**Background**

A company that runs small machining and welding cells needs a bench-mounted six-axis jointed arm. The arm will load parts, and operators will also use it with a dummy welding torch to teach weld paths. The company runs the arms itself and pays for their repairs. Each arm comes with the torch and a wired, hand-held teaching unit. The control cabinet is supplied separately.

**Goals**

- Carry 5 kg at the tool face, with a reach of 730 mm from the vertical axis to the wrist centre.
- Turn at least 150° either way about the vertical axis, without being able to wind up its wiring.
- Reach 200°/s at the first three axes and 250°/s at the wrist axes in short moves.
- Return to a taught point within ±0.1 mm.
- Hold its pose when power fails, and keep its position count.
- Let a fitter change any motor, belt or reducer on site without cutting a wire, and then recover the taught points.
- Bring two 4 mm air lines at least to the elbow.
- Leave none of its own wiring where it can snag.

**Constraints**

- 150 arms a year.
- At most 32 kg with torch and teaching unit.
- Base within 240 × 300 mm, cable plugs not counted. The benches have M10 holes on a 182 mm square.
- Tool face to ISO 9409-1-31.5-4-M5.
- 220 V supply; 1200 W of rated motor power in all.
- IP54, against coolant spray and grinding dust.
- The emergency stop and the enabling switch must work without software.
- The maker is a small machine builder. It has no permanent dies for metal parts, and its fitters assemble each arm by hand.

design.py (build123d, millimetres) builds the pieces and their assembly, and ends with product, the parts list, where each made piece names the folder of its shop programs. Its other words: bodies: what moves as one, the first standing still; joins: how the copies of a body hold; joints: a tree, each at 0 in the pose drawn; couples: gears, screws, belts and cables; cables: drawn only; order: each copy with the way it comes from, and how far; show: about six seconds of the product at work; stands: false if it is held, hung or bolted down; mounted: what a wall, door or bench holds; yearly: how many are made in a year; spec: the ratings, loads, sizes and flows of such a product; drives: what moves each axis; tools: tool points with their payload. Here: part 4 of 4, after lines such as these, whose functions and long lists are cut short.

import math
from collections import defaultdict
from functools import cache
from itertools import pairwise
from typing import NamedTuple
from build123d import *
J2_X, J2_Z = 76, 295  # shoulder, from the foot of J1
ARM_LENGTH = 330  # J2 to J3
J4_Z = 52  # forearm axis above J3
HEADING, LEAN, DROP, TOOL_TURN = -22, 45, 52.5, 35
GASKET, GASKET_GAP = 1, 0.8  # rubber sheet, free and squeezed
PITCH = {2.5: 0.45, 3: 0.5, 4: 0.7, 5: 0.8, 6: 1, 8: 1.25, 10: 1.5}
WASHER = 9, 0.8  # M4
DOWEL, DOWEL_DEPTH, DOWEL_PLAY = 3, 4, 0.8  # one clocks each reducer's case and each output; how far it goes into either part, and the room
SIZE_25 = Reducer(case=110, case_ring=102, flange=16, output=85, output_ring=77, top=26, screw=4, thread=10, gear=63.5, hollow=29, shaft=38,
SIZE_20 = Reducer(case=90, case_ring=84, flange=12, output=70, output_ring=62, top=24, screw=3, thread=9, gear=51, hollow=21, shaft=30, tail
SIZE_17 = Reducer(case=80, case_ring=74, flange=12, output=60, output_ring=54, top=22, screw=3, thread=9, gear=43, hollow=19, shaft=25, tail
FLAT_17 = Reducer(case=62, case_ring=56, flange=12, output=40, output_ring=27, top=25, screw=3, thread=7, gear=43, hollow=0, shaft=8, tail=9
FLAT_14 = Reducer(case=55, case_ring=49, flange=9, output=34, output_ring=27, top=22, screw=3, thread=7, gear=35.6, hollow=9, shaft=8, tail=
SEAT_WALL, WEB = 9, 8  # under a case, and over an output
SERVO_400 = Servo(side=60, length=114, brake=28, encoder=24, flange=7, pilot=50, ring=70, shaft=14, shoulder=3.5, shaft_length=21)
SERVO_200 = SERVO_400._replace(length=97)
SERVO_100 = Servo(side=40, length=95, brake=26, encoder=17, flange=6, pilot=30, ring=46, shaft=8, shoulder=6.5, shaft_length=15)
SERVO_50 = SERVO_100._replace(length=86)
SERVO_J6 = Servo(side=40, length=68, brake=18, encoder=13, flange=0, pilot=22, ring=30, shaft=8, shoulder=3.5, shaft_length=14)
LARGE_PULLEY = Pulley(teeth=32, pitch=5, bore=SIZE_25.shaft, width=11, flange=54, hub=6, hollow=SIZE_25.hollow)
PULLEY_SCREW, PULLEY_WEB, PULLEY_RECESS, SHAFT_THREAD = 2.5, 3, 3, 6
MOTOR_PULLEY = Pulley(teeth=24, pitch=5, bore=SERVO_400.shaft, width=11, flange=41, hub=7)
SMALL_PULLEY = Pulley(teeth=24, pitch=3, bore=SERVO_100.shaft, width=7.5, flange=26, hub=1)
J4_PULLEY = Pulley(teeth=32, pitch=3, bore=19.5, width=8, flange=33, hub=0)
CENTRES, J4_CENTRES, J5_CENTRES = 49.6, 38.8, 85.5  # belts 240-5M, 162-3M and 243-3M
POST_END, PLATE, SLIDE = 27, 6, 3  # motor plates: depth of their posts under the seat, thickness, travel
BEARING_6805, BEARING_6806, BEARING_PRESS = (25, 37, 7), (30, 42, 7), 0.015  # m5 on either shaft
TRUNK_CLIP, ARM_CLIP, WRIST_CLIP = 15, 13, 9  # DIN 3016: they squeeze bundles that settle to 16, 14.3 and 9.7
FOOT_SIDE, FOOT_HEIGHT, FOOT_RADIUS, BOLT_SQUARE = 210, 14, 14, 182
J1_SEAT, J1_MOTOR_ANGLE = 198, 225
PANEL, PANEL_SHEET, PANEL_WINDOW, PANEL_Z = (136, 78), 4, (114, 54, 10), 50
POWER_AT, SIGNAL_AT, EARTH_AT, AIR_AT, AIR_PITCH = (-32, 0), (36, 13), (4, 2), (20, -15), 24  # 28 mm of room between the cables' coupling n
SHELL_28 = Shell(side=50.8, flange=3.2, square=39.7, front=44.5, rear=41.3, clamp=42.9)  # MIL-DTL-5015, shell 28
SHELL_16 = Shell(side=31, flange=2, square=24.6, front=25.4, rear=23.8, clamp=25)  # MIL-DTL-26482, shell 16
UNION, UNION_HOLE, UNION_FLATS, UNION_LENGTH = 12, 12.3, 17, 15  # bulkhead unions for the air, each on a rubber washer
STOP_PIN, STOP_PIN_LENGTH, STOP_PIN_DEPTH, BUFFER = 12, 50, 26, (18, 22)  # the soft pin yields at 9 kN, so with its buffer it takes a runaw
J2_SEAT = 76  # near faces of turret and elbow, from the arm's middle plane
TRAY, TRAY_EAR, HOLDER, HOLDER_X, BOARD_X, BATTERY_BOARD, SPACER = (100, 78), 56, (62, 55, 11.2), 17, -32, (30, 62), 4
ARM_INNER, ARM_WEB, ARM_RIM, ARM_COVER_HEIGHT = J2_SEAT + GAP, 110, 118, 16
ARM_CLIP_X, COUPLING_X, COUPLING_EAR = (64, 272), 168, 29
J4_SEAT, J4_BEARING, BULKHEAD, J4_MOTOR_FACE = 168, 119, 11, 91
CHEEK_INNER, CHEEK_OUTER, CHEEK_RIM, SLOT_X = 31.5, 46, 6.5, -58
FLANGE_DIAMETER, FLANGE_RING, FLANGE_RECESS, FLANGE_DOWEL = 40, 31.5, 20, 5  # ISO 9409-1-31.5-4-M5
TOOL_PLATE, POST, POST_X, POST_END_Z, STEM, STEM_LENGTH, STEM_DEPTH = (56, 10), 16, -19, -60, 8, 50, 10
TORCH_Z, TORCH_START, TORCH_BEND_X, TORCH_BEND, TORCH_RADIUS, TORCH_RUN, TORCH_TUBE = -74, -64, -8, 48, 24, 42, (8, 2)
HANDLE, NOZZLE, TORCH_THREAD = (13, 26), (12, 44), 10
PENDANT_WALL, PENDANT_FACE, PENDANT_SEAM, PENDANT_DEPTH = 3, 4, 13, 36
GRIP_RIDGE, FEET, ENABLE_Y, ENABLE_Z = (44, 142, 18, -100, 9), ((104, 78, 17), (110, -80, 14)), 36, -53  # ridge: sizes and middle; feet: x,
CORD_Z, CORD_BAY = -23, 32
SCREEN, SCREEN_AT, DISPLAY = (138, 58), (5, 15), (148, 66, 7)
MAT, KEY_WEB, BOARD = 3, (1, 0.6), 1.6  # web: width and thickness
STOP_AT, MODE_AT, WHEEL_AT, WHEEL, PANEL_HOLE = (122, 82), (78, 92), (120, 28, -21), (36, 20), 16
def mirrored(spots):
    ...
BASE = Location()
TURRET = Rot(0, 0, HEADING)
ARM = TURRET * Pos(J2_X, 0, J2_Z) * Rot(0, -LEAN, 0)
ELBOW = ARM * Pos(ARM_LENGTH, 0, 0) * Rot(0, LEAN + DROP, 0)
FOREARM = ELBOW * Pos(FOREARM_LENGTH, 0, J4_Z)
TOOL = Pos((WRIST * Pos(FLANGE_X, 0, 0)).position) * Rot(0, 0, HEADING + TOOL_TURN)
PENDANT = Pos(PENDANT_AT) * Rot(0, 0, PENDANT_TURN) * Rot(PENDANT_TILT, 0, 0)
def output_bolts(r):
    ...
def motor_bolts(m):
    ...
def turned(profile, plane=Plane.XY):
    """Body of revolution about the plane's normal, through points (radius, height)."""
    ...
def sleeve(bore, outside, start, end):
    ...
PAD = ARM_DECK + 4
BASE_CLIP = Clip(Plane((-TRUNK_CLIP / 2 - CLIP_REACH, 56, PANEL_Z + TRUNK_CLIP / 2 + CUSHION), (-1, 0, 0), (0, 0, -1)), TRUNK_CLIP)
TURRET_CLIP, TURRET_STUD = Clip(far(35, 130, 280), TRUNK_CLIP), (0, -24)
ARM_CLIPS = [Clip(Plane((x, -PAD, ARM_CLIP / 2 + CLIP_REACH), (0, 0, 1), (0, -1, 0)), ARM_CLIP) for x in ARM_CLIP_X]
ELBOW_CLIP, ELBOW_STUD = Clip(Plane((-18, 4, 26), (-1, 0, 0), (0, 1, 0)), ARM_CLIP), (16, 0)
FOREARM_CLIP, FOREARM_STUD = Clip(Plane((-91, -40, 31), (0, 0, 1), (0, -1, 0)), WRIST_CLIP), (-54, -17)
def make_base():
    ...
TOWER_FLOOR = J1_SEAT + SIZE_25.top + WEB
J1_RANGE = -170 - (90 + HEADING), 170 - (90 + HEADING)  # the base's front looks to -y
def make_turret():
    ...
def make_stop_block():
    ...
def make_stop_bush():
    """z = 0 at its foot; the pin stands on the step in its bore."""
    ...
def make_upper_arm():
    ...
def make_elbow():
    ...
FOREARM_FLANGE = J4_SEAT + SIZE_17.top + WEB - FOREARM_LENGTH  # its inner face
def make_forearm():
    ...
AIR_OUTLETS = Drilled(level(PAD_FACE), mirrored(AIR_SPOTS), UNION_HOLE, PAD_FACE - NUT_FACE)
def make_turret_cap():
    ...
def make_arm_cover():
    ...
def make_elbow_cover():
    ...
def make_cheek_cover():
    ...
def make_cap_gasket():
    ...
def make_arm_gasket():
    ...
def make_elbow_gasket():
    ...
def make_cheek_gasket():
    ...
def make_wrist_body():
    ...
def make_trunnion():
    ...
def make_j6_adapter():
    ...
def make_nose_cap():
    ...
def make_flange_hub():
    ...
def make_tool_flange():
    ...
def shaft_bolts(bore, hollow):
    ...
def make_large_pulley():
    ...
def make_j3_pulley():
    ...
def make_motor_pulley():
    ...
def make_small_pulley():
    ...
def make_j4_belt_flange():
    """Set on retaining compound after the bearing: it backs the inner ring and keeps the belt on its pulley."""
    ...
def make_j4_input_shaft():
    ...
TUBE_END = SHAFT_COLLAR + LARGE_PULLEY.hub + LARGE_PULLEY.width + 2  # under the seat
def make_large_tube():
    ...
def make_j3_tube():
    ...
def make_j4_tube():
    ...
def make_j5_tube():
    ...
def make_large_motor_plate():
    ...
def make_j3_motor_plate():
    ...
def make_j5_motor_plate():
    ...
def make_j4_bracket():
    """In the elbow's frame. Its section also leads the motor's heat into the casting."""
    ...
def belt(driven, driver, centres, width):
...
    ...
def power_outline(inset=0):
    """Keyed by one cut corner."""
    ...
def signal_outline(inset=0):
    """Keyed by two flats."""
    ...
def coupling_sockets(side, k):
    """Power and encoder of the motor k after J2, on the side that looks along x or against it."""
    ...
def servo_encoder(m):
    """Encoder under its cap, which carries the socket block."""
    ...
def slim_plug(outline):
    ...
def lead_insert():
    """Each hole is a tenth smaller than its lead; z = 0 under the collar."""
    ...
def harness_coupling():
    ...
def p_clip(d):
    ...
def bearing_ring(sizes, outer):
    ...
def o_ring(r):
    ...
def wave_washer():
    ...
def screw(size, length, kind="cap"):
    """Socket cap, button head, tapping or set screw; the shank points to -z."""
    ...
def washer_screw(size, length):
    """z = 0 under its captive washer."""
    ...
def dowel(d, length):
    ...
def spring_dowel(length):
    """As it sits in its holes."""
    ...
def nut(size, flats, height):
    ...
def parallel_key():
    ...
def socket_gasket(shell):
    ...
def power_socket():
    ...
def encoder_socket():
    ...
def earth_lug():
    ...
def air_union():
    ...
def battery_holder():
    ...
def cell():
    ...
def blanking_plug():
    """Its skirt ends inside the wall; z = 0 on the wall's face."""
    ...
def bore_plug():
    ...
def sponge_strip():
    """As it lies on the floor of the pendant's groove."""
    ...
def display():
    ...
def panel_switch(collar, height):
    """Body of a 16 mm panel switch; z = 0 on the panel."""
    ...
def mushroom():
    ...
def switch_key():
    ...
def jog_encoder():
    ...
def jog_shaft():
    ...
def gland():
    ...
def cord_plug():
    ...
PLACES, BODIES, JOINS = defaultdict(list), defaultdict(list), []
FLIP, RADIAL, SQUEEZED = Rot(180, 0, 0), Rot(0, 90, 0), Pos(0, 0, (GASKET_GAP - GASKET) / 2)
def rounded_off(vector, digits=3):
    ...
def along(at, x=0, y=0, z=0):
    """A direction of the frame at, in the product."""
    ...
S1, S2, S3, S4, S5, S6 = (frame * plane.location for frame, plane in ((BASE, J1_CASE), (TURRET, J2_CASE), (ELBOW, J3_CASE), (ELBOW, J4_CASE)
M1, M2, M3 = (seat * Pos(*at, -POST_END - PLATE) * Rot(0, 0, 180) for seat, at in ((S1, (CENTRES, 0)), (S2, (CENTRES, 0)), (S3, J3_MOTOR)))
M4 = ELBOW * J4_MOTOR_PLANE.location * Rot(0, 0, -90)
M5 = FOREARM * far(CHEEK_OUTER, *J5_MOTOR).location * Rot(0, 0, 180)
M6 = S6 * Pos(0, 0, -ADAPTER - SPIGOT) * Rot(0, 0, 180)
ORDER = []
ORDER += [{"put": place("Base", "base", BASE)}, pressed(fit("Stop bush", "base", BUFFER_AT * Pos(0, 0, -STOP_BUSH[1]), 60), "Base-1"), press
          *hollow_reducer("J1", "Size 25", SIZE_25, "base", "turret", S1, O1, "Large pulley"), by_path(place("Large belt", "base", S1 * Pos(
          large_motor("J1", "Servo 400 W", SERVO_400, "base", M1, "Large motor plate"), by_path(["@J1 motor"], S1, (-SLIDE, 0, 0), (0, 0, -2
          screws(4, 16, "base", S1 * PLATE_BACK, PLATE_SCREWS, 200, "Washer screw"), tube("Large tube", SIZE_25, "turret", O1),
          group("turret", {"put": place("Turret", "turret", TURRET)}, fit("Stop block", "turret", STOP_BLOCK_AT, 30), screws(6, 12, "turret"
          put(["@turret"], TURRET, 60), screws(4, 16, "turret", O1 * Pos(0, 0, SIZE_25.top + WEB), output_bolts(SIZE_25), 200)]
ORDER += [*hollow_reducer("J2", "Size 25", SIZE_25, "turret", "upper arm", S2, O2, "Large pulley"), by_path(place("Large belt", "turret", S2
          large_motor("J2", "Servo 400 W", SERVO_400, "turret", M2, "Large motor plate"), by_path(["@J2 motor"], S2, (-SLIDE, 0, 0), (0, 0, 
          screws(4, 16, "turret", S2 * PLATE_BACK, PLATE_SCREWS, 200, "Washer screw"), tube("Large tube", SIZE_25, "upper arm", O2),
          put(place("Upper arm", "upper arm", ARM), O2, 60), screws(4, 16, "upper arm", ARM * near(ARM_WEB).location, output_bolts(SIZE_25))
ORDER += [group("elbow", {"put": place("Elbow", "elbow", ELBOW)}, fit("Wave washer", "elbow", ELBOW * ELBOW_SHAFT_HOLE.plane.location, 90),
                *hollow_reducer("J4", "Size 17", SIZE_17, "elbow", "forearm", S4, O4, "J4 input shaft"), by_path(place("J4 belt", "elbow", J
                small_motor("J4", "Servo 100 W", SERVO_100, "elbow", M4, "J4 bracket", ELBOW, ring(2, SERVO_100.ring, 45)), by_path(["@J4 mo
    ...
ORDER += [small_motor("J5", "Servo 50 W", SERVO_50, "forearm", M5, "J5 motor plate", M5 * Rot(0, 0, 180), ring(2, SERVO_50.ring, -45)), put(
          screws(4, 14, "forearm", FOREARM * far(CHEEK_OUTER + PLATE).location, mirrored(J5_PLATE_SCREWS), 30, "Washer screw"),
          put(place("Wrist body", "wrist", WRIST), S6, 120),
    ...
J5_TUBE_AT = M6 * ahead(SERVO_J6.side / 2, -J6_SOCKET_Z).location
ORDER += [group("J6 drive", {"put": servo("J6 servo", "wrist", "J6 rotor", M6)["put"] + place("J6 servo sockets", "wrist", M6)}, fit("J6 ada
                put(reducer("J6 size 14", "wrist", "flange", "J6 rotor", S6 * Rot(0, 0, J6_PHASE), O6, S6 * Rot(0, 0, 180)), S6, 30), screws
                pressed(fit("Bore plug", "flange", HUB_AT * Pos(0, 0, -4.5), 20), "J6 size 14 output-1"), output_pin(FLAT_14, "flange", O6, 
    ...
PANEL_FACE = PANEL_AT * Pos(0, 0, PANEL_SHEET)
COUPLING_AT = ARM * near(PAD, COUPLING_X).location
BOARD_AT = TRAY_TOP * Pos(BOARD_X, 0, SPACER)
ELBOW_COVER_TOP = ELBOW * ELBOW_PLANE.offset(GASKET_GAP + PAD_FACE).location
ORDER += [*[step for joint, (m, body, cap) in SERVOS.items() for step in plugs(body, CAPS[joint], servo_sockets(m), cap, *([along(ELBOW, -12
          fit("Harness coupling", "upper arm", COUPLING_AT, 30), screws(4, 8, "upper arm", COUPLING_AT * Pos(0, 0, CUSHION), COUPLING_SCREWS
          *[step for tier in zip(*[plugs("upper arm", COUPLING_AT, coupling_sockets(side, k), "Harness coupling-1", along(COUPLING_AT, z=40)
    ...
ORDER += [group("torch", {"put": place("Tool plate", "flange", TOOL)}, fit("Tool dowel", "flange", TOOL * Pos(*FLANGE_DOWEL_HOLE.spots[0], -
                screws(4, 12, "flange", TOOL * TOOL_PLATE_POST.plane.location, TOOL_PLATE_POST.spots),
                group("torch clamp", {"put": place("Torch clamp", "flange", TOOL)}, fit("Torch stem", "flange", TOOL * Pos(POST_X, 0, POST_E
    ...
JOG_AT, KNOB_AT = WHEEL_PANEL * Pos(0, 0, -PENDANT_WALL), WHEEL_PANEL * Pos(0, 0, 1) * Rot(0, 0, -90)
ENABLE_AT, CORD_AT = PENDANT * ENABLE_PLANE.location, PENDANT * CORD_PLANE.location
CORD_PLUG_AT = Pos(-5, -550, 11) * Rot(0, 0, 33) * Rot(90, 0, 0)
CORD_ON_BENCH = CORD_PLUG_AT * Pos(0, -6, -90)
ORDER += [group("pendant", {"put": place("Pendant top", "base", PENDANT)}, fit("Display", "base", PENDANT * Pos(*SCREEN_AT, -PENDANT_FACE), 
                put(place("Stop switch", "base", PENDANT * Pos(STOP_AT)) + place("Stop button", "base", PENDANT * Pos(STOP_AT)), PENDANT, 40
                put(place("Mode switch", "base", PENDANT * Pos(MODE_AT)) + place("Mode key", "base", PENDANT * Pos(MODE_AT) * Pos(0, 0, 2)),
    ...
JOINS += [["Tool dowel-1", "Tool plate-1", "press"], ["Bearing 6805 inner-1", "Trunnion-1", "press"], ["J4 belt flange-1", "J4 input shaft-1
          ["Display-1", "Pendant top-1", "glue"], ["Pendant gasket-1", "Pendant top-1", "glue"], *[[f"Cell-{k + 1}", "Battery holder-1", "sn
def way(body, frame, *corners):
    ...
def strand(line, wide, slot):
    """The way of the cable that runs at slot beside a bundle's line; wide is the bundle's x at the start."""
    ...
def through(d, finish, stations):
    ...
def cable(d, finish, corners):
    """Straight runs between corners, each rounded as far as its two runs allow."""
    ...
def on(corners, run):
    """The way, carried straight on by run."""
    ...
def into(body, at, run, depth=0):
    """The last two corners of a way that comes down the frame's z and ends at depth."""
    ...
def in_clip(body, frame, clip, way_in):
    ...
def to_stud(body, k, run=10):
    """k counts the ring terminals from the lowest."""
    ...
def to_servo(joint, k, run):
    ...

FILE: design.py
def to_coupling(side, joint, k):
    return into("upper arm", COUPLING_AT * coupling_sockets(side, COUPLED.index(joint))[k].location, 12, PLUG_LENGTH - PLUG_DEPTH)


def from_panel(at, slot=(0, 0), depth=SOCKET_DEPTH, run=10):
    return into("base", PANEL_FACE * Pos(*at, GASKET_GAP) * Pos(slot) * FLIP, run, depth)[::-1]


OVER_WEB, UNDER_MOTOR, OVER_CHEEK, COUPLED = ARM_WEB + 12.5, TOWER_FLOOR + 17, CHEEK_OUTER + 11, ("J3", "J5", "J4", "J6")
# Where each lead lies in a bundle that has settled; the clips' rubber and the leads' sleeves give the rest
TRUNK_SLOTS = {"J1": ((9, -9), (-1, -7)), "J2": ((-1.5, -5.2), (2.7, -5.6)), "J3": ((-3.2, 5), (-6.2, 0.2)), "J4": ((0.7, 5.9), (-2.5, -1.1)), "J5": ((1.4, -1.8), (-5.3, -3.2)), "J6": ((-0.5, 2.1), (6.1, 0.9)),
               "air": ((4.3, 4.1), (5.2, -2.8)), "earth": ((2.7, 1.3),), "battery": ((-5.9, 3.1),)}
ARM_SLOTS = {"J3": ((-3.6, 3.7), (-5.4, 0.4)), "J4": ((0.1, 5.1), (-2.1, -0.8)), "J5": ((-0.1, -5.1), (-3.7, -3.9)), "J6": ((1.6, -0.2), (5.4, 0.1)), "air": ((3.8, 3.5), (3.6, -3.6)), "earth": ((-0.8, 2),)}
WRIST_SLOTS = {"J5": ((-1.4, 2.5), (2.7, -1.4)), "J6": ((-2.2, -1.8), (2.3, 2), (-3.8, 0.7)), "earth": ((0.6, -3.5),)}
CHEEK_SLOTS = (-1.4, 1.3), (1.5, -1.3), (1.3, 1.9)
RISER, J3_BEND = TURRET_CLIP.bundle()[:2], ELBOW_CLIP.bundle()[1]

# Each bundle's line runs from one clip, through the joints, to the next
TO_BASE = [*in_clip("upper arm", ARM, ARM_CLIPS[0], 1), *way("upper arm", ARM, (54, ARM_CLIPS[0].bundle()[1], 0), (36, -OVER_WEB, 0), (0, -OVER_WEB, 0), (0, 4 - J2_SEAT - SIZE_25.top, 0)),
           *way("turret", TURRET, (J2_X, TUBE_END - J2_SEAT, J2_Z), (J2_X, -5, J2_Z), (*RISER, J2_Z + 24)), *in_clip("turret", TURRET, TURRET_CLIP, 1),
           *way("turret", TURRET, (*RISER, UNDER_MOTOR), (0, 0, UNDER_MOTOR), (0, 0, TOWER_FLOOR - WEB - 4)),
           *way("base", BASE, (0, 0, J1_SEAT - TUBE_END), (0, 0, PANEL_Z)), *in_clip("base", BASE, BASE_CLIP, 1)]
TO_ELBOW = [*in_clip("upper arm", ARM, ARM_CLIPS[1], -1), *way("upper arm", ARM, (ARM_LENGTH - 48, ARM_CLIPS[1].bundle()[1], 0), (ARM_LENGTH - 32, -OVER_WEB, 0), (ARM_LENGTH, -OVER_WEB, 0), (ARM_LENGTH, 2 - J2_SEAT - SIZE_20.top, 0)),
            *way("elbow", ELBOW, (0, TUBE_END - J2_SEAT, 0), (0, -30, 0), (ELBOW_CLIP.bundle()[0], -12, 0), (ELBOW_CLIP.bundle()[0], J3_BEND, 0)), *in_clip("elbow", ELBOW, ELBOW_CLIP, 1)]
FROM_FOREARM = [*in_clip("forearm", FOREARM, FOREARM_CLIP, 1), *way("forearm", FOREARM, (FOREARM_FLANGE + 9, *FOREARM_CLIP.bundle()[1:]), (FOREARM_FLANGE + 9, 0, 0), (FOREARM_FLANGE - WEB - 2, 0, 0)),
                *way("elbow", ELBOW, (J4_MOTOR_FACE + PLATE, 0, J4_Z), (86, 0, J4_Z), (66, 0, J4_Z + 8), (24, 0, J4_Z + 8))]
# The three J6 leads, laced together, leave the insert along J5 and run back under the near cheek's cover to the forearm's clip, clear of all metal.
# They are laid without twist at J5's zero; its 120 degrees either way spread over this slack run of 110 mm, between two anchors, and reach no plug
UNDER_CHEEK = way("forearm", FOREARM, (0, -OVER_CHEEK, 0), (-32, -OVER_CHEEK, -12), (-62, 2 - OVER_CHEEK, 20), (-76, *FOREARM_CLIP.bundle()[1:]))
UP_ARM, UP_FOREARM = Vector(along(ARM, z=1)), Vector(along(FOREARM, z=1))


def inner(name, k=0):
    """From the base's clip to the upper arm's first; the leads that go so far close up in J2's tube."""
    trunk, arm = (strand(TO_BASE, UP_ARM, slots[name][k]) for slots in (TRUNK_SLOTS, TRUNK_SLOTS | ARM_SLOTS))
    return [corner if corner[0] == "upper arm" else other for corner, other in zip(arm, trunk)][::-1]


def middle(name, k=0):
    """From the upper arm's second clip to the elbow's."""
    return strand(TO_ELBOW, UP_ARM, mirrored(ARM_SLOTS[name])[k])


def outer(name, k=0):
    """From the elbow to the forearm's clip."""
    return strand(FROM_FOREARM, UP_FOREARM, WRIST_SLOTS[name][k])[::-1]


def to_wrist(k):
    """From the forearm's clip, through the insert, to a plug of the J6 motor."""
    plug = into("wrist", J5_TUBE_AT * Pos(J6_LEADS[k][1]), 26, PLUG_LENGTH - PLUG_DEPTH)
    return strand(UNDER_CHEEK, UP_FOREARM, CHEEK_SLOTS[k])[-2:0:-1] + plug


def before(corners, run):
    return on(corners[::-1], run)[::-1]


def motor_cables(joint, k):
    """k is 0 for power and brake, 1 for the encoder. From J3 on there is a lead to the coupling, and one from there."""
    start, trunk = from_panel((POWER_AT, SIGNAL_AT)[k], TRUNK_SLOTS[joint][k]), before(inner(joint, k), 10)
    if joint == "J1":
        ways = [start + way("base", BASE, (-20, 76, PANEL_Z - 18)) * k + to_servo(joint, k, 60)]
    elif joint == "J2":
        ways = [start + on(trunk[:9], 42) + to_servo(joint, k, 32)]
    else:
        lead = to_coupling(1, joint, k)[::-1] + before(middle(joint, k), 12)
        if joint == "J3":
            lead = on(lead, 15) + to_servo(joint, k, 24)
        elif joint == "J4":
            lead = on(lead, 6) + to_servo(joint, k, 10)
        else:
            lead = on(lead, 6) + before(outer(joint, k), 26)
            lead = on(lead, 17 - 2 * k) + to_servo(joint, k, 7 + k) if joint == "J5" else on(lead, 10) + to_wrist(k)
        ways = [start + on(trunk, 12) + to_coupling(-1, joint, k), lead]
    return [cable(3.5 if k else 5 if joint in ("J1", "J2") else 4, ("orange rubber", "green rubber")[k], corners) for corners in ways]


def past_coupling(y, z):
    return way("upper arm", ARM, (COUPLING_X - 34, -y, z), (COUPLING_X + 34, -y, z))


def air_tube(k):
    outlet = ELBOW_COVER_TOP * Pos(*AIR_OUTLETS.spots[k], GASKET_GAP) * FLIP
    return cable(4, "blue plastic", from_panel(AIR_INLETS[k], depth=UNION_LENGTH, run=16) + on(before(inner("air", k), 10), 24) + past_coupling(PAD + 9 + 5 * k, COUPLING_EAR) + on(before(middle("air", k), 24), 14)
                 + way("elbow", ELBOW, (-24 + 14 * k, 44, 45)) + into("elbow", outlet, 26, UNION_LENGTH))


def earth_wires():
    """From the power socket from stud to stud, and on to the earth pole of the J6 motor's plug; the encoder socket's screen clamp has a wire to the base's stud."""
    trunk = before(inner("earth"), 10)
    return [cable(d, "#9acd32 plastic", corners) for d, corners in (
        (2.5, from_panel(POWER_AT, (12, -10)) + to_stud("base", 0, 31)),
        (2.5, from_panel(SIGNAL_AT, (-7, 7)) + to_stud("base", 2, 29)),
        (2.5, to_stud("base", 1, 30)[::-1] + on(trunk[:9], 24) + to_stud("turret", 1, 26)),
        (2.5, to_stud("turret", 0, 32)[::-1] + way("turret", TURRET, (J2_X + 4, 44, J2_Z - 6)) + on(trunk[10:14], 26) + to_stud("upper arm", 0, 14)),
        (2.5, to_stud("upper arm", 1, 14)[::-1] + way("upper arm", ARM, (20, -OVER_WEB - 2, -14)) + on(trunk[-3:], 24) + past_coupling(PAD + 9, -COUPLING_EAR) + on(before(middle("earth"), 24), 22) + to_stud("elbow", 0, 20)),
        (2.5, to_stud("elbow", 1, 26)[::-1] + way("elbow", ELBOW, (-30, 26, 62)) + on(before(outer("earth"), 34), 12) + to_stud("forearm", 1, 10)),
        (J6_LEADS[2][0], to_stud("forearm", 0, 10)[::-1] + way("forearm", FOREARM, (-108, -OVER_CHEEK, -12)) + on(before(outer("J6", 2)[-2:], 12), 10) + to_wrist(2)))]


def pendant_lead(d, *corners):
    return cable(d, "grey plastic", way("base", PENDANT, *corners))


def to_board(socket, z):
    return (*PENDANT_SOCKETS[socket], z), (*PENDANT_SOCKETS[socket], MAT_Z - BOARD)


def cord_core(d, finish, side, socket):
    """24 V, 0 V, the bus and the bundle of safety cores, from the gland to the board."""
    line = way("base", PENDANT, *[tuple(CORD_PLANE.offset(-depth).origin) for depth in (CORD_THREAD[2], 24)], *to_board(socket, CORD_Z))
    return cable(d, finish, strand(line, Vector(along(CORD_AT, x=1)), (side, 0)))


PENDANT_SOCKETS = {"cord": (-64, -70), "safety": (40, 56), "stop": (55, 69), "mode": (40, 69), "enable": (25, 69), "wheel": (45, -34), "display": (-40, -34)}  # on the board's underside
BATTERY_SOCKETS, PH_PLUG = {"cells": (-6, 11), "harness": (-7, -13)}, (6, BOARD + 2.5)  # side entry: how far a plug stands from its socket's middle, and its leads over the board's underside
CELL_LEAD, BATTERY_LEAD = (BATTERY_SOCKETS["cells"][1], PH_PLUG[1]), BATTERY_SOCKETS["harness"][0]
CABLES = [*[lead for joint in ("J1", "J2", "J3", "J4", "J5", "J6") for k in (0, 1) for lead in motor_cables(joint, k)], air_tube(0), air_tube(1), *earth_wires(),
          cable(2.5, "red plastic", from_panel(SIGNAL_AT, *TRUNK_SLOTS["battery"]) + on(before(inner("battery"), 10)[:6], 30)
                + way("turret", BOARD_AT, (BATTERY_LEAD, -44, -70), (BATTERY_LEAD, -44, PH_PLUG[1]), (BATTERY_LEAD, BATTERY_SOCKETS["harness"][1] - PH_PLUG[0], PH_PLUG[1]))),
          cable(1.6, "red plastic", way("turret", BOARD_AT, (HOLDER_X - HOLDER[0] / 2 - BOARD_X, *CELL_LEAD), (BATTERY_SOCKETS["cells"][0] + PH_PLUG[0], *CELL_LEAD))),
          through(9, "black rubber", [("base", at.position, at.z_axis.direction) for at in (CORD_AT * Pos(0, 0, -CORD_THREAD[2]), CORD_AT * Pos(0, 0, 25), CORD_ON_BENCH, CORD_PLUG_AT)]),
          cord_core(1.4, "red plastic", -3.2, "cord"), cord_core(1.4, "black plastic", -1.7, "cord"), cord_core(2, "blue plastic", 0, "cord"), cord_core(4, "grey plastic", 2.4, "safety"),
          pendant_lead(2, (STOP_AT[0] - 7, STOP_AT[1], -23), (108, STOP_AT[1], -23), (95, 68, -23), *to_board("stop", -23)),
          pendant_lead(2.5, (MODE_AT[0] - 7, MODE_AT[1], -23), (55, MODE_AT[1], -23), *to_board("mode", -23)),
          cable(2, "grey plastic", into("base", ENABLE_AT * FLIP, 7, 26)[::-1] + way("base", PENDANT, (-110, ENABLE_Y, -24), *to_board("enable", -24))),
          pendant_lead(2, (WHEEL_AT[0] - 13, *WHEEL_AT[1:]), (85, *WHEEL_AT[1:]), *to_board("wheel", WHEEL_AT[2])),
          pendant_lead(2, (-40, 0, -PENDANT_FACE - DISPLAY[2]), (-40, 0, -22), *to_board("display", -22))]


def copies(name, piece):
    return [at * piece for at in PLACES[name]]


if __name__ == "__main__":
    assembly = Compound(children=[
        *copies("Base", make_base()),  # Base
        *copies("Motor pulley", make_motor_pulley()),  # Motor pulley
        *copies("Large motor plate", make_large_motor_plate()),  # Large motor plate
        *copies("Large pulley", make_large_pulley()),  # Large pulley
        *copies("Large tube", make_large_tube()),  # Large tube
        *copies("Turret", make_turret()),  # Turret
        *copies("Stop block", make_stop_block()),  # Stop block
        *copies("Stop bush", make_stop_bush()),  # Stop bush
        *copies("Upper arm", make_upper_arm()),  # Upper arm
        *copies("Elbow", make_elbow()),  # Elbow
        *copies("Small pulley", make_small_pulley()),  # Small pulley
        *copies("J4 bracket", make_j4_bracket()),  # J4 bracket
        *copies("J3 motor plate", make_j3_motor_plate()),  # J3 motor plate
        *copies("J3 pulley", make_j3_pulley()),  # J3 pulley
        *copies("J3 tube", make_j3_tube()),  # J3 tube
        *copies("J4 input shaft", make_j4_input_shaft()),  # J4 input shaft
        *copies("J4 belt flange", make_j4_belt_flange()),  # J4 belt flange
        *copies("J4 tube", make_j4_tube()),  # J4 tube
        *copies("Forearm", make_forearm()),  # Forearm
        *copies("J5 motor plate", make_j5_motor_plate()),  # J5 motor plate
        *copies("Wrist body", make_wrist_body()),  # Wrist body
        *copies("Trunnion", make_trunnion()),  # Trunnion
        *copies("J5 tube", make_j5_tube()),  # J5 tube
        *copies("J6 adapter", make_j6_adapter()),  # J6 adapter
        *copies("Nose cap", make_nose_cap()),  # Nose cap
        *copies("Flange hub", make_flange_hub()),  # Flange hub
        *copies("Tool flange", make_tool_flange()),  # Tool flange
        *copies("Battery tray", make_battery_tray()),  # Battery tray
        *copies("Battery board", make_battery_board()),  # Battery board
        *copies("Cap gasket", make_cap_gasket()),  # Cap gasket
        *copies("Turret cap", make_turret_cap()),  # Turret cap
        *copies("Arm gasket", make_arm_gasket()),  # Arm gasket
        *copies("Arm cover", make_arm_cover()),  # Arm cover
        *copies("Elbow cover", make_elbow_cover()),  # Elbow cover
        *copies("Elbow gasket", make_elbow_gasket()),  # Elbow gasket
        *copies("Cheek gasket", make_cheek_gasket()),  # Cheek gasket
        *copies("Cheek cover", make_cheek_cover()),  # Cheek cover
        *copies("Connector plate", make_connector_plate()),  # Connector plate
        *copies("Connector gasket", make_connector_gasket()),  # Connector gasket
        *copies("Bottom gasket", make_bottom_gasket()),  # Bottom gasket
        *copies("Bottom plate", make_bottom_plate()),  # Bottom plate
        *copies("Tool plate", make_tool_plate()),  # Tool plate
        *copies("Tool post", make_tool_post()),  # Tool post
        *copies("Torch clamp", make_torch_clamp()),  # Torch clamp
        *copies("Torch neck", make_torch_neck()),  # Torch neck
        *copies("Torch handle", make_torch_handle()),  # Torch handle
        *copies("Torch nozzle", make_torch_nozzle()),  # Torch nozzle
        *copies("Pendant top", make_pendant_top()),  # Pendant top
        *copies("Key mat", make_key_mat()),  # Key mat
        *copies("Pendant board", make_pendant_board()),  # Pendant board
        *copies("Pendant bottom", make_pendant_bottom()),  # Pendant bottom
        *copies("Handwheel", make_handwheel()),  # Handwheel

        *copies("Stop pin", dowel(STOP_PIN, STOP_PIN_LENGTH)),  # Stop pin
        *copies("Stop buffer", turned(sleeve(STOP_PIN - 0.4, BUFFER[0], 0, BUFFER[1]))),  # Stop buffer
        *copies("Dowel 3x8", spring_dowel(8)),  # Dowel 3x8
        *copies("Dowel 3x24", spring_dowel(24)),  # Dowel 3x24
        *copies("Servo 400 W stator", servo_stator(SERVO_400)),  # Servo 400 W stator
        *copies("Servo 400 W rotor", servo_rotor(SERVO_400)),  # Servo 400 W rotor
        *copies("Servo 400 W brake", servo_brake(SERVO_400)),  # Servo 400 W brake
        *copies("Servo 400 W encoder", servo_encoder(SERVO_400)),  # Servo 400 W encoder
        *copies("Key", parallel_key()),  # Key
        *copies("Size 25 case", reducer_case(SIZE_25)),  # Size 25 case
        *copies("Size 25 rollers", roller_ring(SIZE_25)),  # Size 25 rollers
        *copies("Size 25 seal", lip_seal(SIZE_25)),  # Size 25 seal
        *copies("Size 25 output", reducer_output(SIZE_25)),  # Size 25 output
        *copies("Size 25 wave generator", wave_generator(SIZE_25)),  # Size 25 wave generator
        *copies("O-ring 88", o_ring(SIZE_25)),  # O-ring 88
        *copies("Large belt", belt(LARGE_PULLEY, MOTOR_PULLEY, CENTRES, 9)),  # Large belt
        *copies("Servo 100 W stator", servo_stator(SERVO_100)),  # Servo 100 W stator
        *copies("Servo 100 W rotor", servo_rotor(SERVO_100)),  # Servo 100 W rotor
        *copies("Servo 100 W brake", servo_brake(SERVO_100)),  # Servo 100 W brake
        *copies("Servo 100 W encoder", servo_encoder(SERVO_100)),  # Servo 100 W encoder
        *copies("Servo 200 W stator", servo_stator(SERVO_200)),  # Servo 200 W stator
        *copies("Servo 200 W rotor", servo_rotor(SERVO_200)),  # Servo 200 W rotor
        *copies("Servo 200 W brake", servo_brake(SERVO_200)),  # Servo 200 W brake
        *copies("Servo 200 W encoder", servo_encoder(SERVO_200)),  # Servo 200 W encoder
        *copies("Size 20 case", reducer_case(SIZE_20)),  # Size 20 case
        *copies("Size 20 rollers", roller_ring(SIZE_20)),  # Size 20 rollers
        *copies("Size 20 seal", lip_seal(SIZE_20)),  # Size 20 seal
        *copies("Size 20 output", reducer_output(SIZE_20)),  # Size 20 output
        *copies("Size 20 wave generator", wave_generator(SIZE_20)),  # Size 20 wave generator
        *copies("O-ring 73", o_ring(SIZE_20)),  # O-ring 73
        *copies("Size 17 case", reducer_case(SIZE_17)),  # Size 17 case
        *copies("Size 17 rollers", roller_ring(SIZE_17)),  # Size 17 rollers
        *copies("Size 17 seal", lip_seal(SIZE_17)),  # Size 17 seal
        *copies("Size 17 output", reducer_output(SIZE_17)),  # Size 17 output
        *copies("Size 17 wave generator", wave_generator(SIZE_17)),  # Size 17 wave generator
        *copies("O-ring 63", o_ring(SIZE_17)),  # O-ring 63
        *copies("Bearing 6806 inner", bearing_ring(BEARING_6806, False)),  # Bearing 6806 inner
        *copies("Bearing 6806 outer", bearing_ring(BEARING_6806, True)),  # Bearing 6806 outer
        *copies("Wave washer", wave_washer()),  # Wave washer
        *copies("J4 belt", belt(J4_PULLEY, SMALL_PULLEY, J4_CENTRES, 6)),  # J4 belt
        *copies("Blanking plug", blanking_plug()),  # Blanking plug
        *copies("Servo 50 W stator", servo_stator(SERVO_50)),  # Servo 50 W stator
        *copies("Servo 50 W rotor", servo_rotor(SERVO_50)),  # Servo 50 W rotor
        *copies("Servo 50 W brake", servo_brake(SERVO_50)),  # Servo 50 W brake
        *copies("Servo 50 W encoder", servo_encoder(SERVO_50)),  # Servo 50 W encoder
        *copies("J5 size 17 case", reducer_case(FLAT_17)),  # J5 size 17 case
        *copies("J5 size 17 rollers", roller_ring(FLAT_17)),  # J5 size 17 rollers
        *copies("J5 size 17 seal", lip_seal(FLAT_17)),  # J5 size 17 seal
        *copies("J5 size 17 output", reducer_output(FLAT_17)),  # J5 size 17 output
        *copies("J5 size 17 wave generator", wave_generator(FLAT_17)),  # J5 size 17 wave generator
        *copies("Bearing 6805 inner", bearing_ring(BEARING_6805, False)),  # Bearing 6805 inner
        *copies("Bearing 6805 outer", bearing_ring(BEARING_6805, True)),  # Bearing 6805 outer
        *copies("J5 belt", belt(SMALL_PULLEY, SMALL_PULLEY, J5_CENTRES, 6)),  # J5 belt
        *copies("J6 servo stator", servo_stator(SERVO_J6)),  # J6 servo stator
        *copies("J6 servo rotor", servo_rotor(SERVO_J6)),  # J6 servo rotor
        *copies("J6 servo brake", servo_brake(SERVO_J6)),  # J6 servo brake
        *copies("J6 servo encoder", servo_encoder(SERVO_J6)),  # J6 servo encoder
        *copies("J6 servo sockets", socket_block(SERVO_J6)),  # J6 servo sockets
        *copies("J6 size 14 case", reducer_case(FLAT_14)),  # J6 size 14 case
        *copies("J6 size 14 rollers", roller_ring(FLAT_14)),  # J6 size 14 rollers
        *copies("J6 size 14 seal", lip_seal(FLAT_14)),  # J6 size 14 seal
        *copies("J6 size 14 output", reducer_output(FLAT_14)),  # J6 size 14 output
        *copies("J6 size 14 wave generator", j6_wave_generator()),  # J6 size 14 wave generator
        *copies("Bore plug", bore_plug()),  # Bore plug
        *copies("Motor plug", slim_plug(power_outline)),  # Motor plug
        *copies("Encoder plug", slim_plug(signal_outline)),  # Encoder plug
        *copies("Harness coupling", harness_coupling()),  # Harness coupling
        *copies("P-clip 15", p_clip(TRUNK_CLIP)),  # P-clip 15
        *copies("P-clip 13", p_clip(ARM_CLIP)),  # P-clip 13
        *copies("P-clip 9", p_clip(WRIST_CLIP)),  # P-clip 9
        *copies("Lead insert", lead_insert()),  # Lead insert
        *copies("Earth lug", earth_lug()),  # Earth lug
        *copies("Battery holder", battery_holder()),  # Battery holder
        *copies("Cell", cell()),  # Cell
        *copies("Spacer", turned(sleeve(3.2, 6, 0, SPACER))),  # Spacer
        *copies("Air union", air_union()),  # Air union
        *copies("Union seal", turned(sleeve(UNION, UNION_FLATS, 0, GASKET))),  # Union seal
        *copies("Union nut", nut(UNION, 18, 6)),  # Union nut
        *copies("Power socket gasket", socket_gasket(SHELL_28)),  # Power socket gasket
        *copies("Encoder socket gasket", socket_gasket(SHELL_16)),  # Encoder socket gasket
        *copies("Power socket", power_socket()),  # Power socket
        *copies("Encoder socket", encoder_socket()),  # Encoder socket
        *copies("Tool dowel", dowel(FLANGE_DOWEL, 10)),  # Tool dowel
        *copies("Torch stem", dowel(STEM, STEM_LENGTH)),  # Torch stem
        *copies("Pendant gasket", sponge_strip()),  # Pendant gasket
        *copies("Display", display()),  # Display
        *copies("Stop switch", panel_switch(22, 8)),  # Stop switch
        *copies("Stop button", mushroom()),  # Stop button
        *copies("Mode switch", panel_switch(19, 5)),  # Mode switch
        *copies("Mode key", switch_key()),  # Mode key
        *copies("Switch nut", nut(PANEL_HOLE, 19, 3)),  # Switch nut
        *copies("Gland", gland()),  # Gland
        *copies("Gland nut", nut(CORD_THREAD[0], 19, 4)),  # Gland nut
        *copies("Enabling switch", panel_switch(24, 12)),  # Enabling switch
        *copies("Jog encoder", jog_encoder()),  # Jog encoder
        *copies("Jog shaft", jog_shaft()),  # Jog shaft
        *copies("Encoder nut", nut(9, 12, 2.5)),  # Encoder nut
        *copies("Cord plug", cord_plug()),  # Cord plug
        *copies("Button screw M4x10", screw(4, 10, "button")),  # Button screw M4x10
        *copies("Cover screw M3x12", screw(3, 12)),  # Cover screw M3x12
        *copies("Cover screw M4x16", screw(4, 16)),  # Cover screw M4x16
        *copies("Screw M2.5x8", screw(2.5, 8)),  # Screw M2.5x8
        *copies("Screw M3x6", screw(3, 6)),  # Screw M3x6
        *copies("Screw M3x8", screw(3, 8)),  # Screw M3x8
        *copies("Screw M3x10", screw(3, 10)),  # Screw M3x10
        *copies("Screw M3x12", screw(3, 12)),  # Screw M3x12
        *copies("Screw M3x16", screw(3, 16)),  # Screw M3x16
        *copies("Screw M3x20", screw(3, 20)),  # Screw M3x20
        *copies("Screw M3x25", screw(3, 25)),  # Screw M3x25
        *copies("Screw M4x6", screw(4, 6)),  # Screw M4x6
        *copies("Screw M4x8", screw(4, 8)),  # Screw M4x8
        *copies("Screw M4x12", screw(4, 12)),  # Screw M4x12
        *copies("Screw M4x14", screw(4, 14)),  # Screw M4x14
        *copies("Screw M4x16", screw(4, 16)),  # Screw M4x16
        *copies("Screw M4x25", screw(4, 25)),  # Screw M4x25
        *copies("Screw M5x10", screw(5, 10)),  # Screw M5x10
        *copies("Screw M6x12", screw(6, 12)),  # Screw M6x12
        *copies("Set screw M3x4", screw(3, 4, "set")),  # Set screw M3x4
        *copies("Set screw M3x6", screw(3, 6, "set")),  # Set screw M3x6
        *copies("Set screw M4x4", screw(4, 4, "set")),  # Set screw M4x4
        *copies("Set screw M4x10", screw(4, 10, "set")),  # Set screw M4x10
        *copies("Tapping screw 2.2x6.5", screw(2.2, 6.5, "tapping")),  # Tapping screw 2.2x6.5
        *copies("Tapping screw 2.9x9.5", screw(2.9, 9.5, "tapping")),  # Tapping screw 2.9x9.5
        *copies("Washer screw M4x14", washer_screw(4, 14)),  # Washer screw M4x14
        *copies("Washer screw M4x16", washer_screw(4, 16)),  # Washer screw M4x16
    ])


def made(material, finish, *names):
    return {name: {"folder": name.lower().replace(" ", "_"), "material": material, "finish": finish} for name in names}


def bought(name, finish, material, grams, **more):
    return {"bought": name, "finish": finish, "material": material, "grams": grams, **more}


def threads(spots, d, start, end, pitch=None, male=False):
    return [{"male": male, "d": d, "pitch": pitch or PITCH[d], "from": [*rounded_off(spot), start], "to": [*rounded_off(spot), end]} for spot in spots]


def axial_thread(d, pitch, start, end, male):
    return threads(((0, 0),), d, start, end, pitch, male)


def reducer_parts(piece, name, r, grams):
    parts = {f"{piece} {part}": bought(name, finish, material, round(grams * share))
             for part, finish, material, share in (("case", "blackened steel", STEEL, 0.47), ("rollers", "steel", STEEL, 0.015), ("seal", "black rubber", "rubber NBR", 0.005),
                                                   ("output", "steel", STEEL, 0.33), ("wave generator", "steel", STEEL, 0.18))}
    parts[f"{piece} output"]["threads"] = threads(output_bolts(r), r.screw, r.top, r.top - r.thread)
    if r in (SIZE_25, SIZE_20):
        parts[f"{piece} wave generator"]["threads"] = threads(shaft_bolts(r.shaft, r.hollow), PULLEY_SCREW, -r.tail, SHAFT_THREAD - r.tail)
    return parts


def servo_parts(piece, name, grams):
    return {f"{piece} {part}": bought(f"AC servo motor {name}, 3000 rpm rated, 5000 at most, short shaft, with 24 V brake and 17-bit absolute encoder", finish, material, round(grams * share))
            for part, finish, material, share in (("stator", "black paint", "aluminium A380", 0.5), ("rotor", "steel", "steel C45", 0.2), ("brake", "dark grey paint", "steel C45", 0.25), ("encoder", "#b02020 plastic", "PA6-GF30", 0.05))}


def fastener(name):
    kind, size = name.rsplit(" ", 1)
    standard = {"Screw": "ISO4762", "Cover screw": "ISO4762", "Set screw": "ISO4026", "Button screw": "ISO7380", "Tapping screw": "TAPPING"}.get(kind)
    return {name: {"bought": f"{standard} {size}", **({"finish": YELLOW} if kind == "Cover screw" else {})}} if standard else {}


YELLOW, BLACK, SLATE, STEEL = "#f7d000 paint", "#151517 paint", "#3d4a60 plastic", "alloy steel 42CrMo4"
STOP_UNIT, MODE_UNIT, JOG_UNIT = "emergency stop switch 16 mm, two break contacts, 24 V 1 A", "key switch 16 mm, teach and auto, two changeover contacts, 24 V 1 A", "jog encoder 5 V, 24 detents, 6 mm shaft"
SWITCH_THREAD = axial_thread(PANEL_HOLE, 1, 0, -12, True)
PIECES = {
    **made("aluminium A356", BLACK, "Base"),
    **made("aluminium A356", YELLOW, "Turret", "Upper arm", "Elbow", "Forearm", "Turret cap", "Arm cover", "Elbow cover", "Cheek cover"),
    **made("aluminium 6061-T6", YELLOW, "Wrist body", "Nose cap"),
    **made("aluminium 6061-T6", "aluminium", "Large pulley", "J3 pulley", "Motor pulley", "Small pulley", "Large motor plate", "J3 motor plate", "J4 bracket", "J5 motor plate", "J6 adapter", "Tool plate"),
    **made("aluminium 6061-T6", "#596070 paint", "Tool post", "Torch clamp", "Torch handle"),
    **made("aluminium 6061-T6", BLACK, "Handwheel"),
    **made("steel C45", "blackened steel", "J4 input shaft", "J4 belt flange", "Trunnion"),
    **made("stainless steel 303", "stainless steel", "Flange hub", "Tool flange"),
    **made("structural steel S355", BLACK, "Torch neck"),
    **made("structural steel S355", "blackened steel", "Stop block"),
    **made(STEEL, "blackened steel", "Stop bush"),
    **made("brass C360", "nickel", "Torch nozzle"),
    **made("acetal (POM)", "white plastic", "Large tube", "J3 tube", "J4 tube", "J5 tube"),
    **made("steel DC01", "zinc steel", "Battery tray", "Bottom plate", "Connector plate"),
    **made("rubber NBR", "black rubber", "Cap gasket", "Arm gasket", "Elbow gasket", "Cheek gasket", "Connector gasket", "Bottom gasket"),
    **made("ABS", SLATE, "Pendant top", "Pendant bottom"),
    **made("silicone", "#d8dcd4 plastic", "Key mat"),
    **made("FR4", "green plastic", "Battery board", "Pendant board"),
    **reducer_parts("Size 25", "strain wave reducer, size 25, high-torque series, 100:1, hollow shaft, sealed", SIZE_25, 1500),
    **reducer_parts("Size 20", "strain wave reducer, size 20, 100:1, hollow shaft, sealed", SIZE_20, 880),
    **reducer_parts("Size 17", "strain wave reducer, size 17, 80:1, hollow shaft, sealed", SIZE_17, 640),
    **reducer_parts("J5 size 17", "strain wave reducer, size 17 flat, 100:1, input shaft, sealed", FLAT_17, 380),
    **reducer_parts("J6 size 14", "strain wave reducer, size 14 flat, 80:1, motor hub, sealed", FLAT_14, 240),
    **servo_parts("Servo 400 W", "400 W 220 V 2.4 A, 60 frame", 1550),
    **servo_parts("Servo 200 W", "200 W 220 V 1.4 A, 60 frame", 1150),
    **servo_parts("Servo 100 W", "100 W 220 V 1.1 A, 40 frame", 600),
    **servo_parts("Servo 50 W", "50 W 220 V 0.7 A, 40 frame", 500),
    **servo_parts("J6 servo", "50 W 220 V 0.7 A, round 40, separate power and encoder sockets", 380),
    "Large belt": bought("toothed belt HTD 240-5M-9", "black rubber", "rubber CR", 8),
    "J4 belt": bought("toothed belt HTD 162-3M-6", "black rubber", "rubber CR", 3),
    "J5 belt": bought("toothed belt HTD 243-3M-6", "black rubber", "rubber CR", 4),
    **{f"Bearing 6805 {side}": bought("ball bearing 6805-2RS 25 x 37 x 7", "steel", "bearing steel 100Cr6", grams) for side, grams in (("inner", 7), ("outer", 15))},
    **{f"Bearing 6806 {side}": bought("ball bearing 6806-2RS 30 x 42 x 7", "steel", "bearing steel 100Cr6", grams) for side, grams in (("inner", 8), ("outer", 18))},
    **{f"O-ring {r.output + 3}": {"bought": f"ORING {r.output + 3}x{O_RING}"} for r in (SIZE_25, SIZE_20, SIZE_17)},
    "Wave washer": bought("wave washer for a 42 mm bearing, 0.3 thick, 2 high", "blackened steel", "spring steel", 0.7, flexible=True),
    **{f"Washer screw M{d}x{length}": bought(f"socket cap screw M{d}x{length} with captive washer", "zinc steel", "bolt steel 23MnB4", grams, threads=axial_thread(d, None, 0, WASHER[1] - length, True))
       for d, length, grams in ((4, 14, 2.3), (4, 16, 2.5))},
    **{f"Dowel {DOWEL}x{length}": bought(f"slotted spring pin ISO 8752 {DOWEL} x {length}", "blackened steel", "spring steel", grams) for length, grams in ((8, 0.3), (24, 0.8))},
    "Stop pin": {"bought": f"ISO2338 {STOP_PIN}x{STOP_PIN_LENGTH}"},
    "Stop buffer": bought("polyurethane bush 12 x 18 x 22, 90 Shore A", "black rubber", "TPU", 4),
    "Tool dowel": {"bought": f"ISO2338 {FLANGE_DOWEL}x10"},
    "Torch stem": {"bought": f"ISO2338 {STEM}x{STEM_LENGTH}"},
    "Key": bought("parallel key DIN 6885 5 x 5 x 14", "steel", "steel C45", 3),
    "Blanking plug": bought("soft push-in blanking plug for a 61 mm hole", "#f7d000 plastic", "TPE", 7),
    "Bore plug": bought("rubber sealing plug for a 9 mm bore", "black rubber", "rubber NBR", 0.3),
    "Motor plug": bought("keyed latching power plug for servo, 6 poles, 250 V 9 A", "orange plastic", "PBT-GF30 V0", 2),
    "Encoder plug": bought("keyed latching round plug for encoder, 7 poles (three pairs and the screen), 30 V 1 A", "green plastic", "PBT-GF30 V0", 1),
    "Harness coupling": bought("coded connector block for 4 power plugs, 250 V 9 A, and 4 encoder plugs of 7 poles on each side, every pole joined through", "black plastic", "PBT-GF30 V0", 22),
    "Lead insert": bought("slit rubber cable insert for a 17 mm bore, for leads of 4, 3.5 and 2 mm", "black rubber", "rubber NBR", 2),
    **{f"P-clip {d}": bought(f"rubber-lined P-clip DIN 3016, {d} mm", "zinc steel", "steel DC01", round(0.3 * d)) for d in (TRUNK_CLIP, ARM_CLIP, WRIST_CLIP)},
    "Power socket": bought("sealed flange receptacle MIL-DTL-5015 shell 28 with cable clamp, 37 pins, 500 V 13 A", "nickel", "aluminium A380", 85),
    "Encoder socket": bought("sealed flange receptacle MIL-DTL-26482 shell 16 with screen clamp, 26 female contacts, 50 V 3 A", "nickel", "aluminium A380", 30),
    "Power socket gasket": bought("flange gasket for shell 28, 1 mm", "black rubber", "rubber NBR", 1.3),
    "Encoder socket gasket": bought("flange gasket for shell 16, 1 mm", "black rubber", "rubber NBR", 0.5),
    "Earth lug": bought("ring terminal M4, 1 to 2.5 mm2", "tin", "copper", 0.5),
    "Air union": bought("push-in bulkhead union for 4 mm tube, M12x1", "nickel", "brass C360", 18, threads=axial_thread(UNION, 1, 0, -UNION_LENGTH, True)),
    "Union seal": bought("rubber sealing washer 12 x 17 x 1", "black rubber", "rubber NBR", 0.2),
    "Union nut": {"bought": "ISO4035 M12x1"},
    "Battery holder": bought("battery holder for 4 AA cells, with a plus lead for each and a common minus", "black plastic", "PP", 18),
    "Cell": bought("lithium thionyl chloride primary cell ER14505 (AA), 3.6 V", "#6a3fa0 plastic", "stainless steel 304", 18),
    "Spacer": bought("nylon spacer 3.2 x 6 x 4", "white plastic", "PA6", 0.1),
    "Pendant gasket": bought("self-adhesive closed-cell EPDM sponge strip 3 x 2, 960 long, ends bonded", "black rubber", "foam", 1.5),
    "Display": bought("graphic LCD module 240 x 128, serial, 5 V 0.5 W", "#19cdb4 plastic", "glass", 120),
    "Stop switch": bought(STOP_UNIT, "black plastic", "PA6-GF30", 18, threads=SWITCH_THREAD),
    "Stop button": bought(STOP_UNIT, "#c01820 plastic", "PC", 7),
    "Mode switch": bought(MODE_UNIT, "nickel", "zinc", 22, threads=SWITCH_THREAD),
    "Mode key": bought(MODE_UNIT, "nickel", "brass C260", 4),
    "Enabling switch": bought("enabling switch 16 mm, three positions, two channels, 24 V 1 A", "yellow plastic", "PA6-GF30", 16, threads=SWITCH_THREAD),
    "Switch nut": bought("panel nut M16x1", "nickel", "brass C360", 3, threads=axial_thread(PANEL_HOLE, 1, 0, 3, False)),
    "Jog encoder": bought(JOG_UNIT, "dark grey plastic", "zinc", 8, threads=axial_thread(9, 0.75, 0, 7, True)),
    "Jog shaft": bought(JOG_UNIT, "steel", "stainless steel 303", 6),
    "Encoder nut": bought("panel nut M9x0.75", "nickel", "brass C360", 1, threads=axial_thread(9, 0.75, 0, 2.5, False)),
    "Gland": {"bought": "GLAND M16", "finish": "black plastic"},
    "Gland nut": bought("lock nut M16x1.5", "black plastic", "PA6", 0.6, threads=axial_thread(*CORD_THREAD[:2], 0, 4, False)),
    "Cord plug": bought("keyed round plug, 19 poles, 50 V 3 A", "black plastic", "PA6-GF30", 40),
    **{name: entry for piece in PLACES if " " in piece for name, entry in fastener(piece).items()},
}
PIECES["J6 servo sockets"] = bought(PIECES["J6 servo stator"]["bought"], "black plastic", "PBT-GF30 V0", 1)
PIECES["J6 servo stator"]["threads"] = threads(motor_bolts(SERVO_J6), 3, 0, -7)
PIECES["J6 servo rotor"]["threads"] = axial_thread(3, None, SERVO_J6.shaft_length, SERVO_J6.shaft_length - 8, False)
PIECES["Torch neck"]["threads"] = [{"male": True, "d": TORCH_TUBE[0], "pitch": PITCH[8], "from": rounded_off(torch_path() @ end), "to": rounded_off(torch_path() @ end + torch_path() % end * (TORCH_THREAD + 1) * (1 - 2 * end))} for end in (0, 1)]
for name in "Torch handle", "Torch nozzle":
    PIECES[name]["threads"] = axial_thread(TORCH_TUBE[0], PITCH[8], 0, TORCH_THREAD, False)


def hinge(name, on, moves, at, travel=None, sign=1):
    return {"name": name, "type": "hinge", "on": on, "moves": moves, "at": rounded_off(at.position), "axis": along(at, z=sign), **({"range": list(travel)} if travel else {})}


# Joint, links, seat, range from the pose, reducer and its copy, ratio, motor and its copy, rated and peak torque, speed.
# Rated and peak are each the lesser of what the reducer allows and the motor's torque x belt x ratio x 0.65; speed is that at 5000 rpm.
# The reducers' nominal, mean and peak torques, N m: size 25 high-torque 87, 140, 204; size 20 40, 49, 82; size 17 22, 27, 43; flat 17 16, 27, 37; flat 14 5.4, 7.7, 19.
J3_POSE, J5_POSE = 90 - LEAN - DROP, DROP - 90
AXES = (
    ("J1", "base", "turret", S1, J1_RANGE, ("Size 25", 1), 100, M1, ("Servo 400 W", 1), 110, 204, 225),
    ("J2", "turret", "upper arm", S2, (-20 - LEAN, 180 - LEAN), ("Size 25", 2), 100, M2, ("Servo 400 W", 2), 110, 204, 225),
    ("J3", "upper arm", "elbow", S3, (-51 - J3_POSE, 190 - J3_POSE), ("Size 20", 1), 100, M3, ("Servo 200 W", 1), 49, 82, 225),
    ("J4", "elbow", "forearm", S4, (-190, 190), ("Size 17", 1), 80, M4, ("Servo 100 W", 1), 22, 43, 280),
    ("J5", "forearm", "wrist", S5, (-120 - J5_POSE, 120 - J5_POSE), ("J5 size 17", 1), 100, M5, ("Servo 50 W", 1), 10.4, 31, 300),
    ("J6", "wrist", "flange", S6, (-360, 360), ("J6 size 14", 1), 80, M6, ("J6 servo", 1), 7.7, 19, 375),
)
BELTS = {"J1": ("Motor pulley-1", "Large pulley-1", "Large belt-1"), "J2": ("Motor pulley-2", "Large pulley-2", "Large belt-2"), "J3": ("Motor pulley-3", "J3 pulley-1", "Large belt-3"),
         "J4": ("Small pulley-1", "J4 input shaft-1", "J4 belt-1"), "J5": ("Small pulley-2", "Small pulley-3", "J5 belt-1")}
JOINTS, COUPLES, DRIVES = [], [], []
for name, parent, child, seat, travel, (gear, g), ratio, motor_at, (motor, k), rated, peak, speed in AXES:
    housing, sign = (child, 1) if name == "J3" else (parent, -1)  # the J3 drive rides in the link that it turns
    shaft = f"{name} input" if name in BELTS else f"{name} rotor"
    JOINTS += [hinge(name, parent, child, seat * Pos(0, 0, 8), travel), hinge(f"{name} rotor", housing, f"{name} rotor", motor_at, sign=-1 if name == "J5" else 1)]
    COUPLES.append({"follows": shaft, "drive": name, "ratio": sign * ratio, "between": [f"{gear} wave generator-{g}", f"{gear} output-{g}"], "unit": True})
    if name in BELTS:
        JOINTS.append(hinge(shaft, housing, shaft, seat))
        COUPLES.append({"follows": f"{name} rotor", "drive": shaft, "between": list(BELTS[name][:2]), "belt": BELTS[name][2]})
    DRIVES.append({"joint": name, "by": [f"{motor} stator-{k}", f"{motor} rotor-{k}"], "rated": rated, "peak": peak, "speed": speed, "brake": True})

product = {
    "name": "Six-axis industrial arm, 5 kg",
    "yearly": 150,
    "pieces": PIECES,
    "bodies": dict(BODIES),
    "joins": JOINS,
    "joints": [*JOINTS, hinge("handwheel", "base", "handwheel", JOG_AT)],
    "couples": COUPLES,
    "drives": DRIVES,
    "tools": [{"on": "Tool flange-1", "at": rounded_off(TOOL.position), "payload_kg": 5}],
    # The cabinet holds the 10 A breaker, the six drives, the 24 V supply and the safety relay; its cables end at the base's two sockets.
    # Each lead in the arm is loose thin-wall ETFE cores in a braided sleeve, greased in the tubes, which it fills by half at most; from J3 on it is plugged into the coupling in the upper arm.
    # Motor rail: 220 V three-phase from drives 1 to 6, through the power socket's 13 A pins and one orange lead to each servo: J1 and J2 2.4 A rated and 7.2 A for a second,
    # 4 x 0.75 mm2 (1.5 across); J3 to J6 4.2 A at most, 4 x 0.34 mm2 (1.15 across).
    # Brake rail: 24 V, 0.3 A a brake, from each drive's brake output, through two cores of 0.2 mm2 in the same orange lead.
    # Encoder rail: 5 V, 0.1 A each, with serial data to each drive's input, through the encoder socket and one green lead (three screened pairs of 0.08 mm2) to each servo.
    # Each screen runs on through the seventh pole of its plugs and of the coupling, from the encoder's case to the socket's clamp, which has a wire to the base's earth stud.
    # Battery rail: 3.6 V, 0.5 mA, from the cells through the battery board and the red two-core lead to the encoder socket, where it joins the six green leads.
    # Earth: 1.5 mm2 from the power socket to a stud in base, turret, upper arm, elbow and forearm, and 0.75 mm2 from there through the J6 motor's power plug to the wrist, 30 milliohms in all; the orange leads of J1 to J5 have their own core too.
    # Pendant rail: 24 V, 0.1 A, through the cord to the pendant's board, which makes 5 V for display, handwheel and keys.
    # Stop circuit: stop button, enabling switch and mode key, two channels each, run as plain tracks through the board and 14 cores of the cord to the safety relay, which cuts the drives and drops the brakes.
    # The key's auto contacts bridge the enabling switch there, and its teach contacts select the reduced speed; no processor has a part in it.
    "cables": CABLES,
    "order": ORDER,
    "show": [{"move": {"J1": 30, "J2": 15, "J3": -5, "J5": -10}, "seconds": 1.2}, {"move": {"J2": -12, "J3": 10, "J6": 120}, "seconds": 1}, {"move": {"J1": -120, "J2": 45, "J3": 25, "J4": 90, "J5": 70}, "seconds": 1.6},
             {"move": {"J1": 60, "J2": 10, "J3": 5, "J4": -100, "J5": 40, "J6": -240}, "seconds": 1.6}, {"move": dict.fromkeys(("J1", "J2", "J3", "J4", "J5", "J6"), 0), "seconds": 1.2}],
    "stands": False,
    "mounted": ["Base-1"],  # by four M10 bolts of the bench
    "spec": {"grams": 28600, "volts": 220, "watts": 1200, "ip": 54,  # mass and sealing class are estimates: 27.1 kg for the arm, and 1.5 kg for torch and pendant
             "mates": [["Tool flange-1", f"PCD {FLANGE_RING}"], ["Base-1", f"holes {BOLT_SQUARE}"]],
             "loads": [{"on": "Tool flange-1", "newtons": 50, "way": [0, 0, -1], "at": rounded_off(TOOL.position)}]},
}
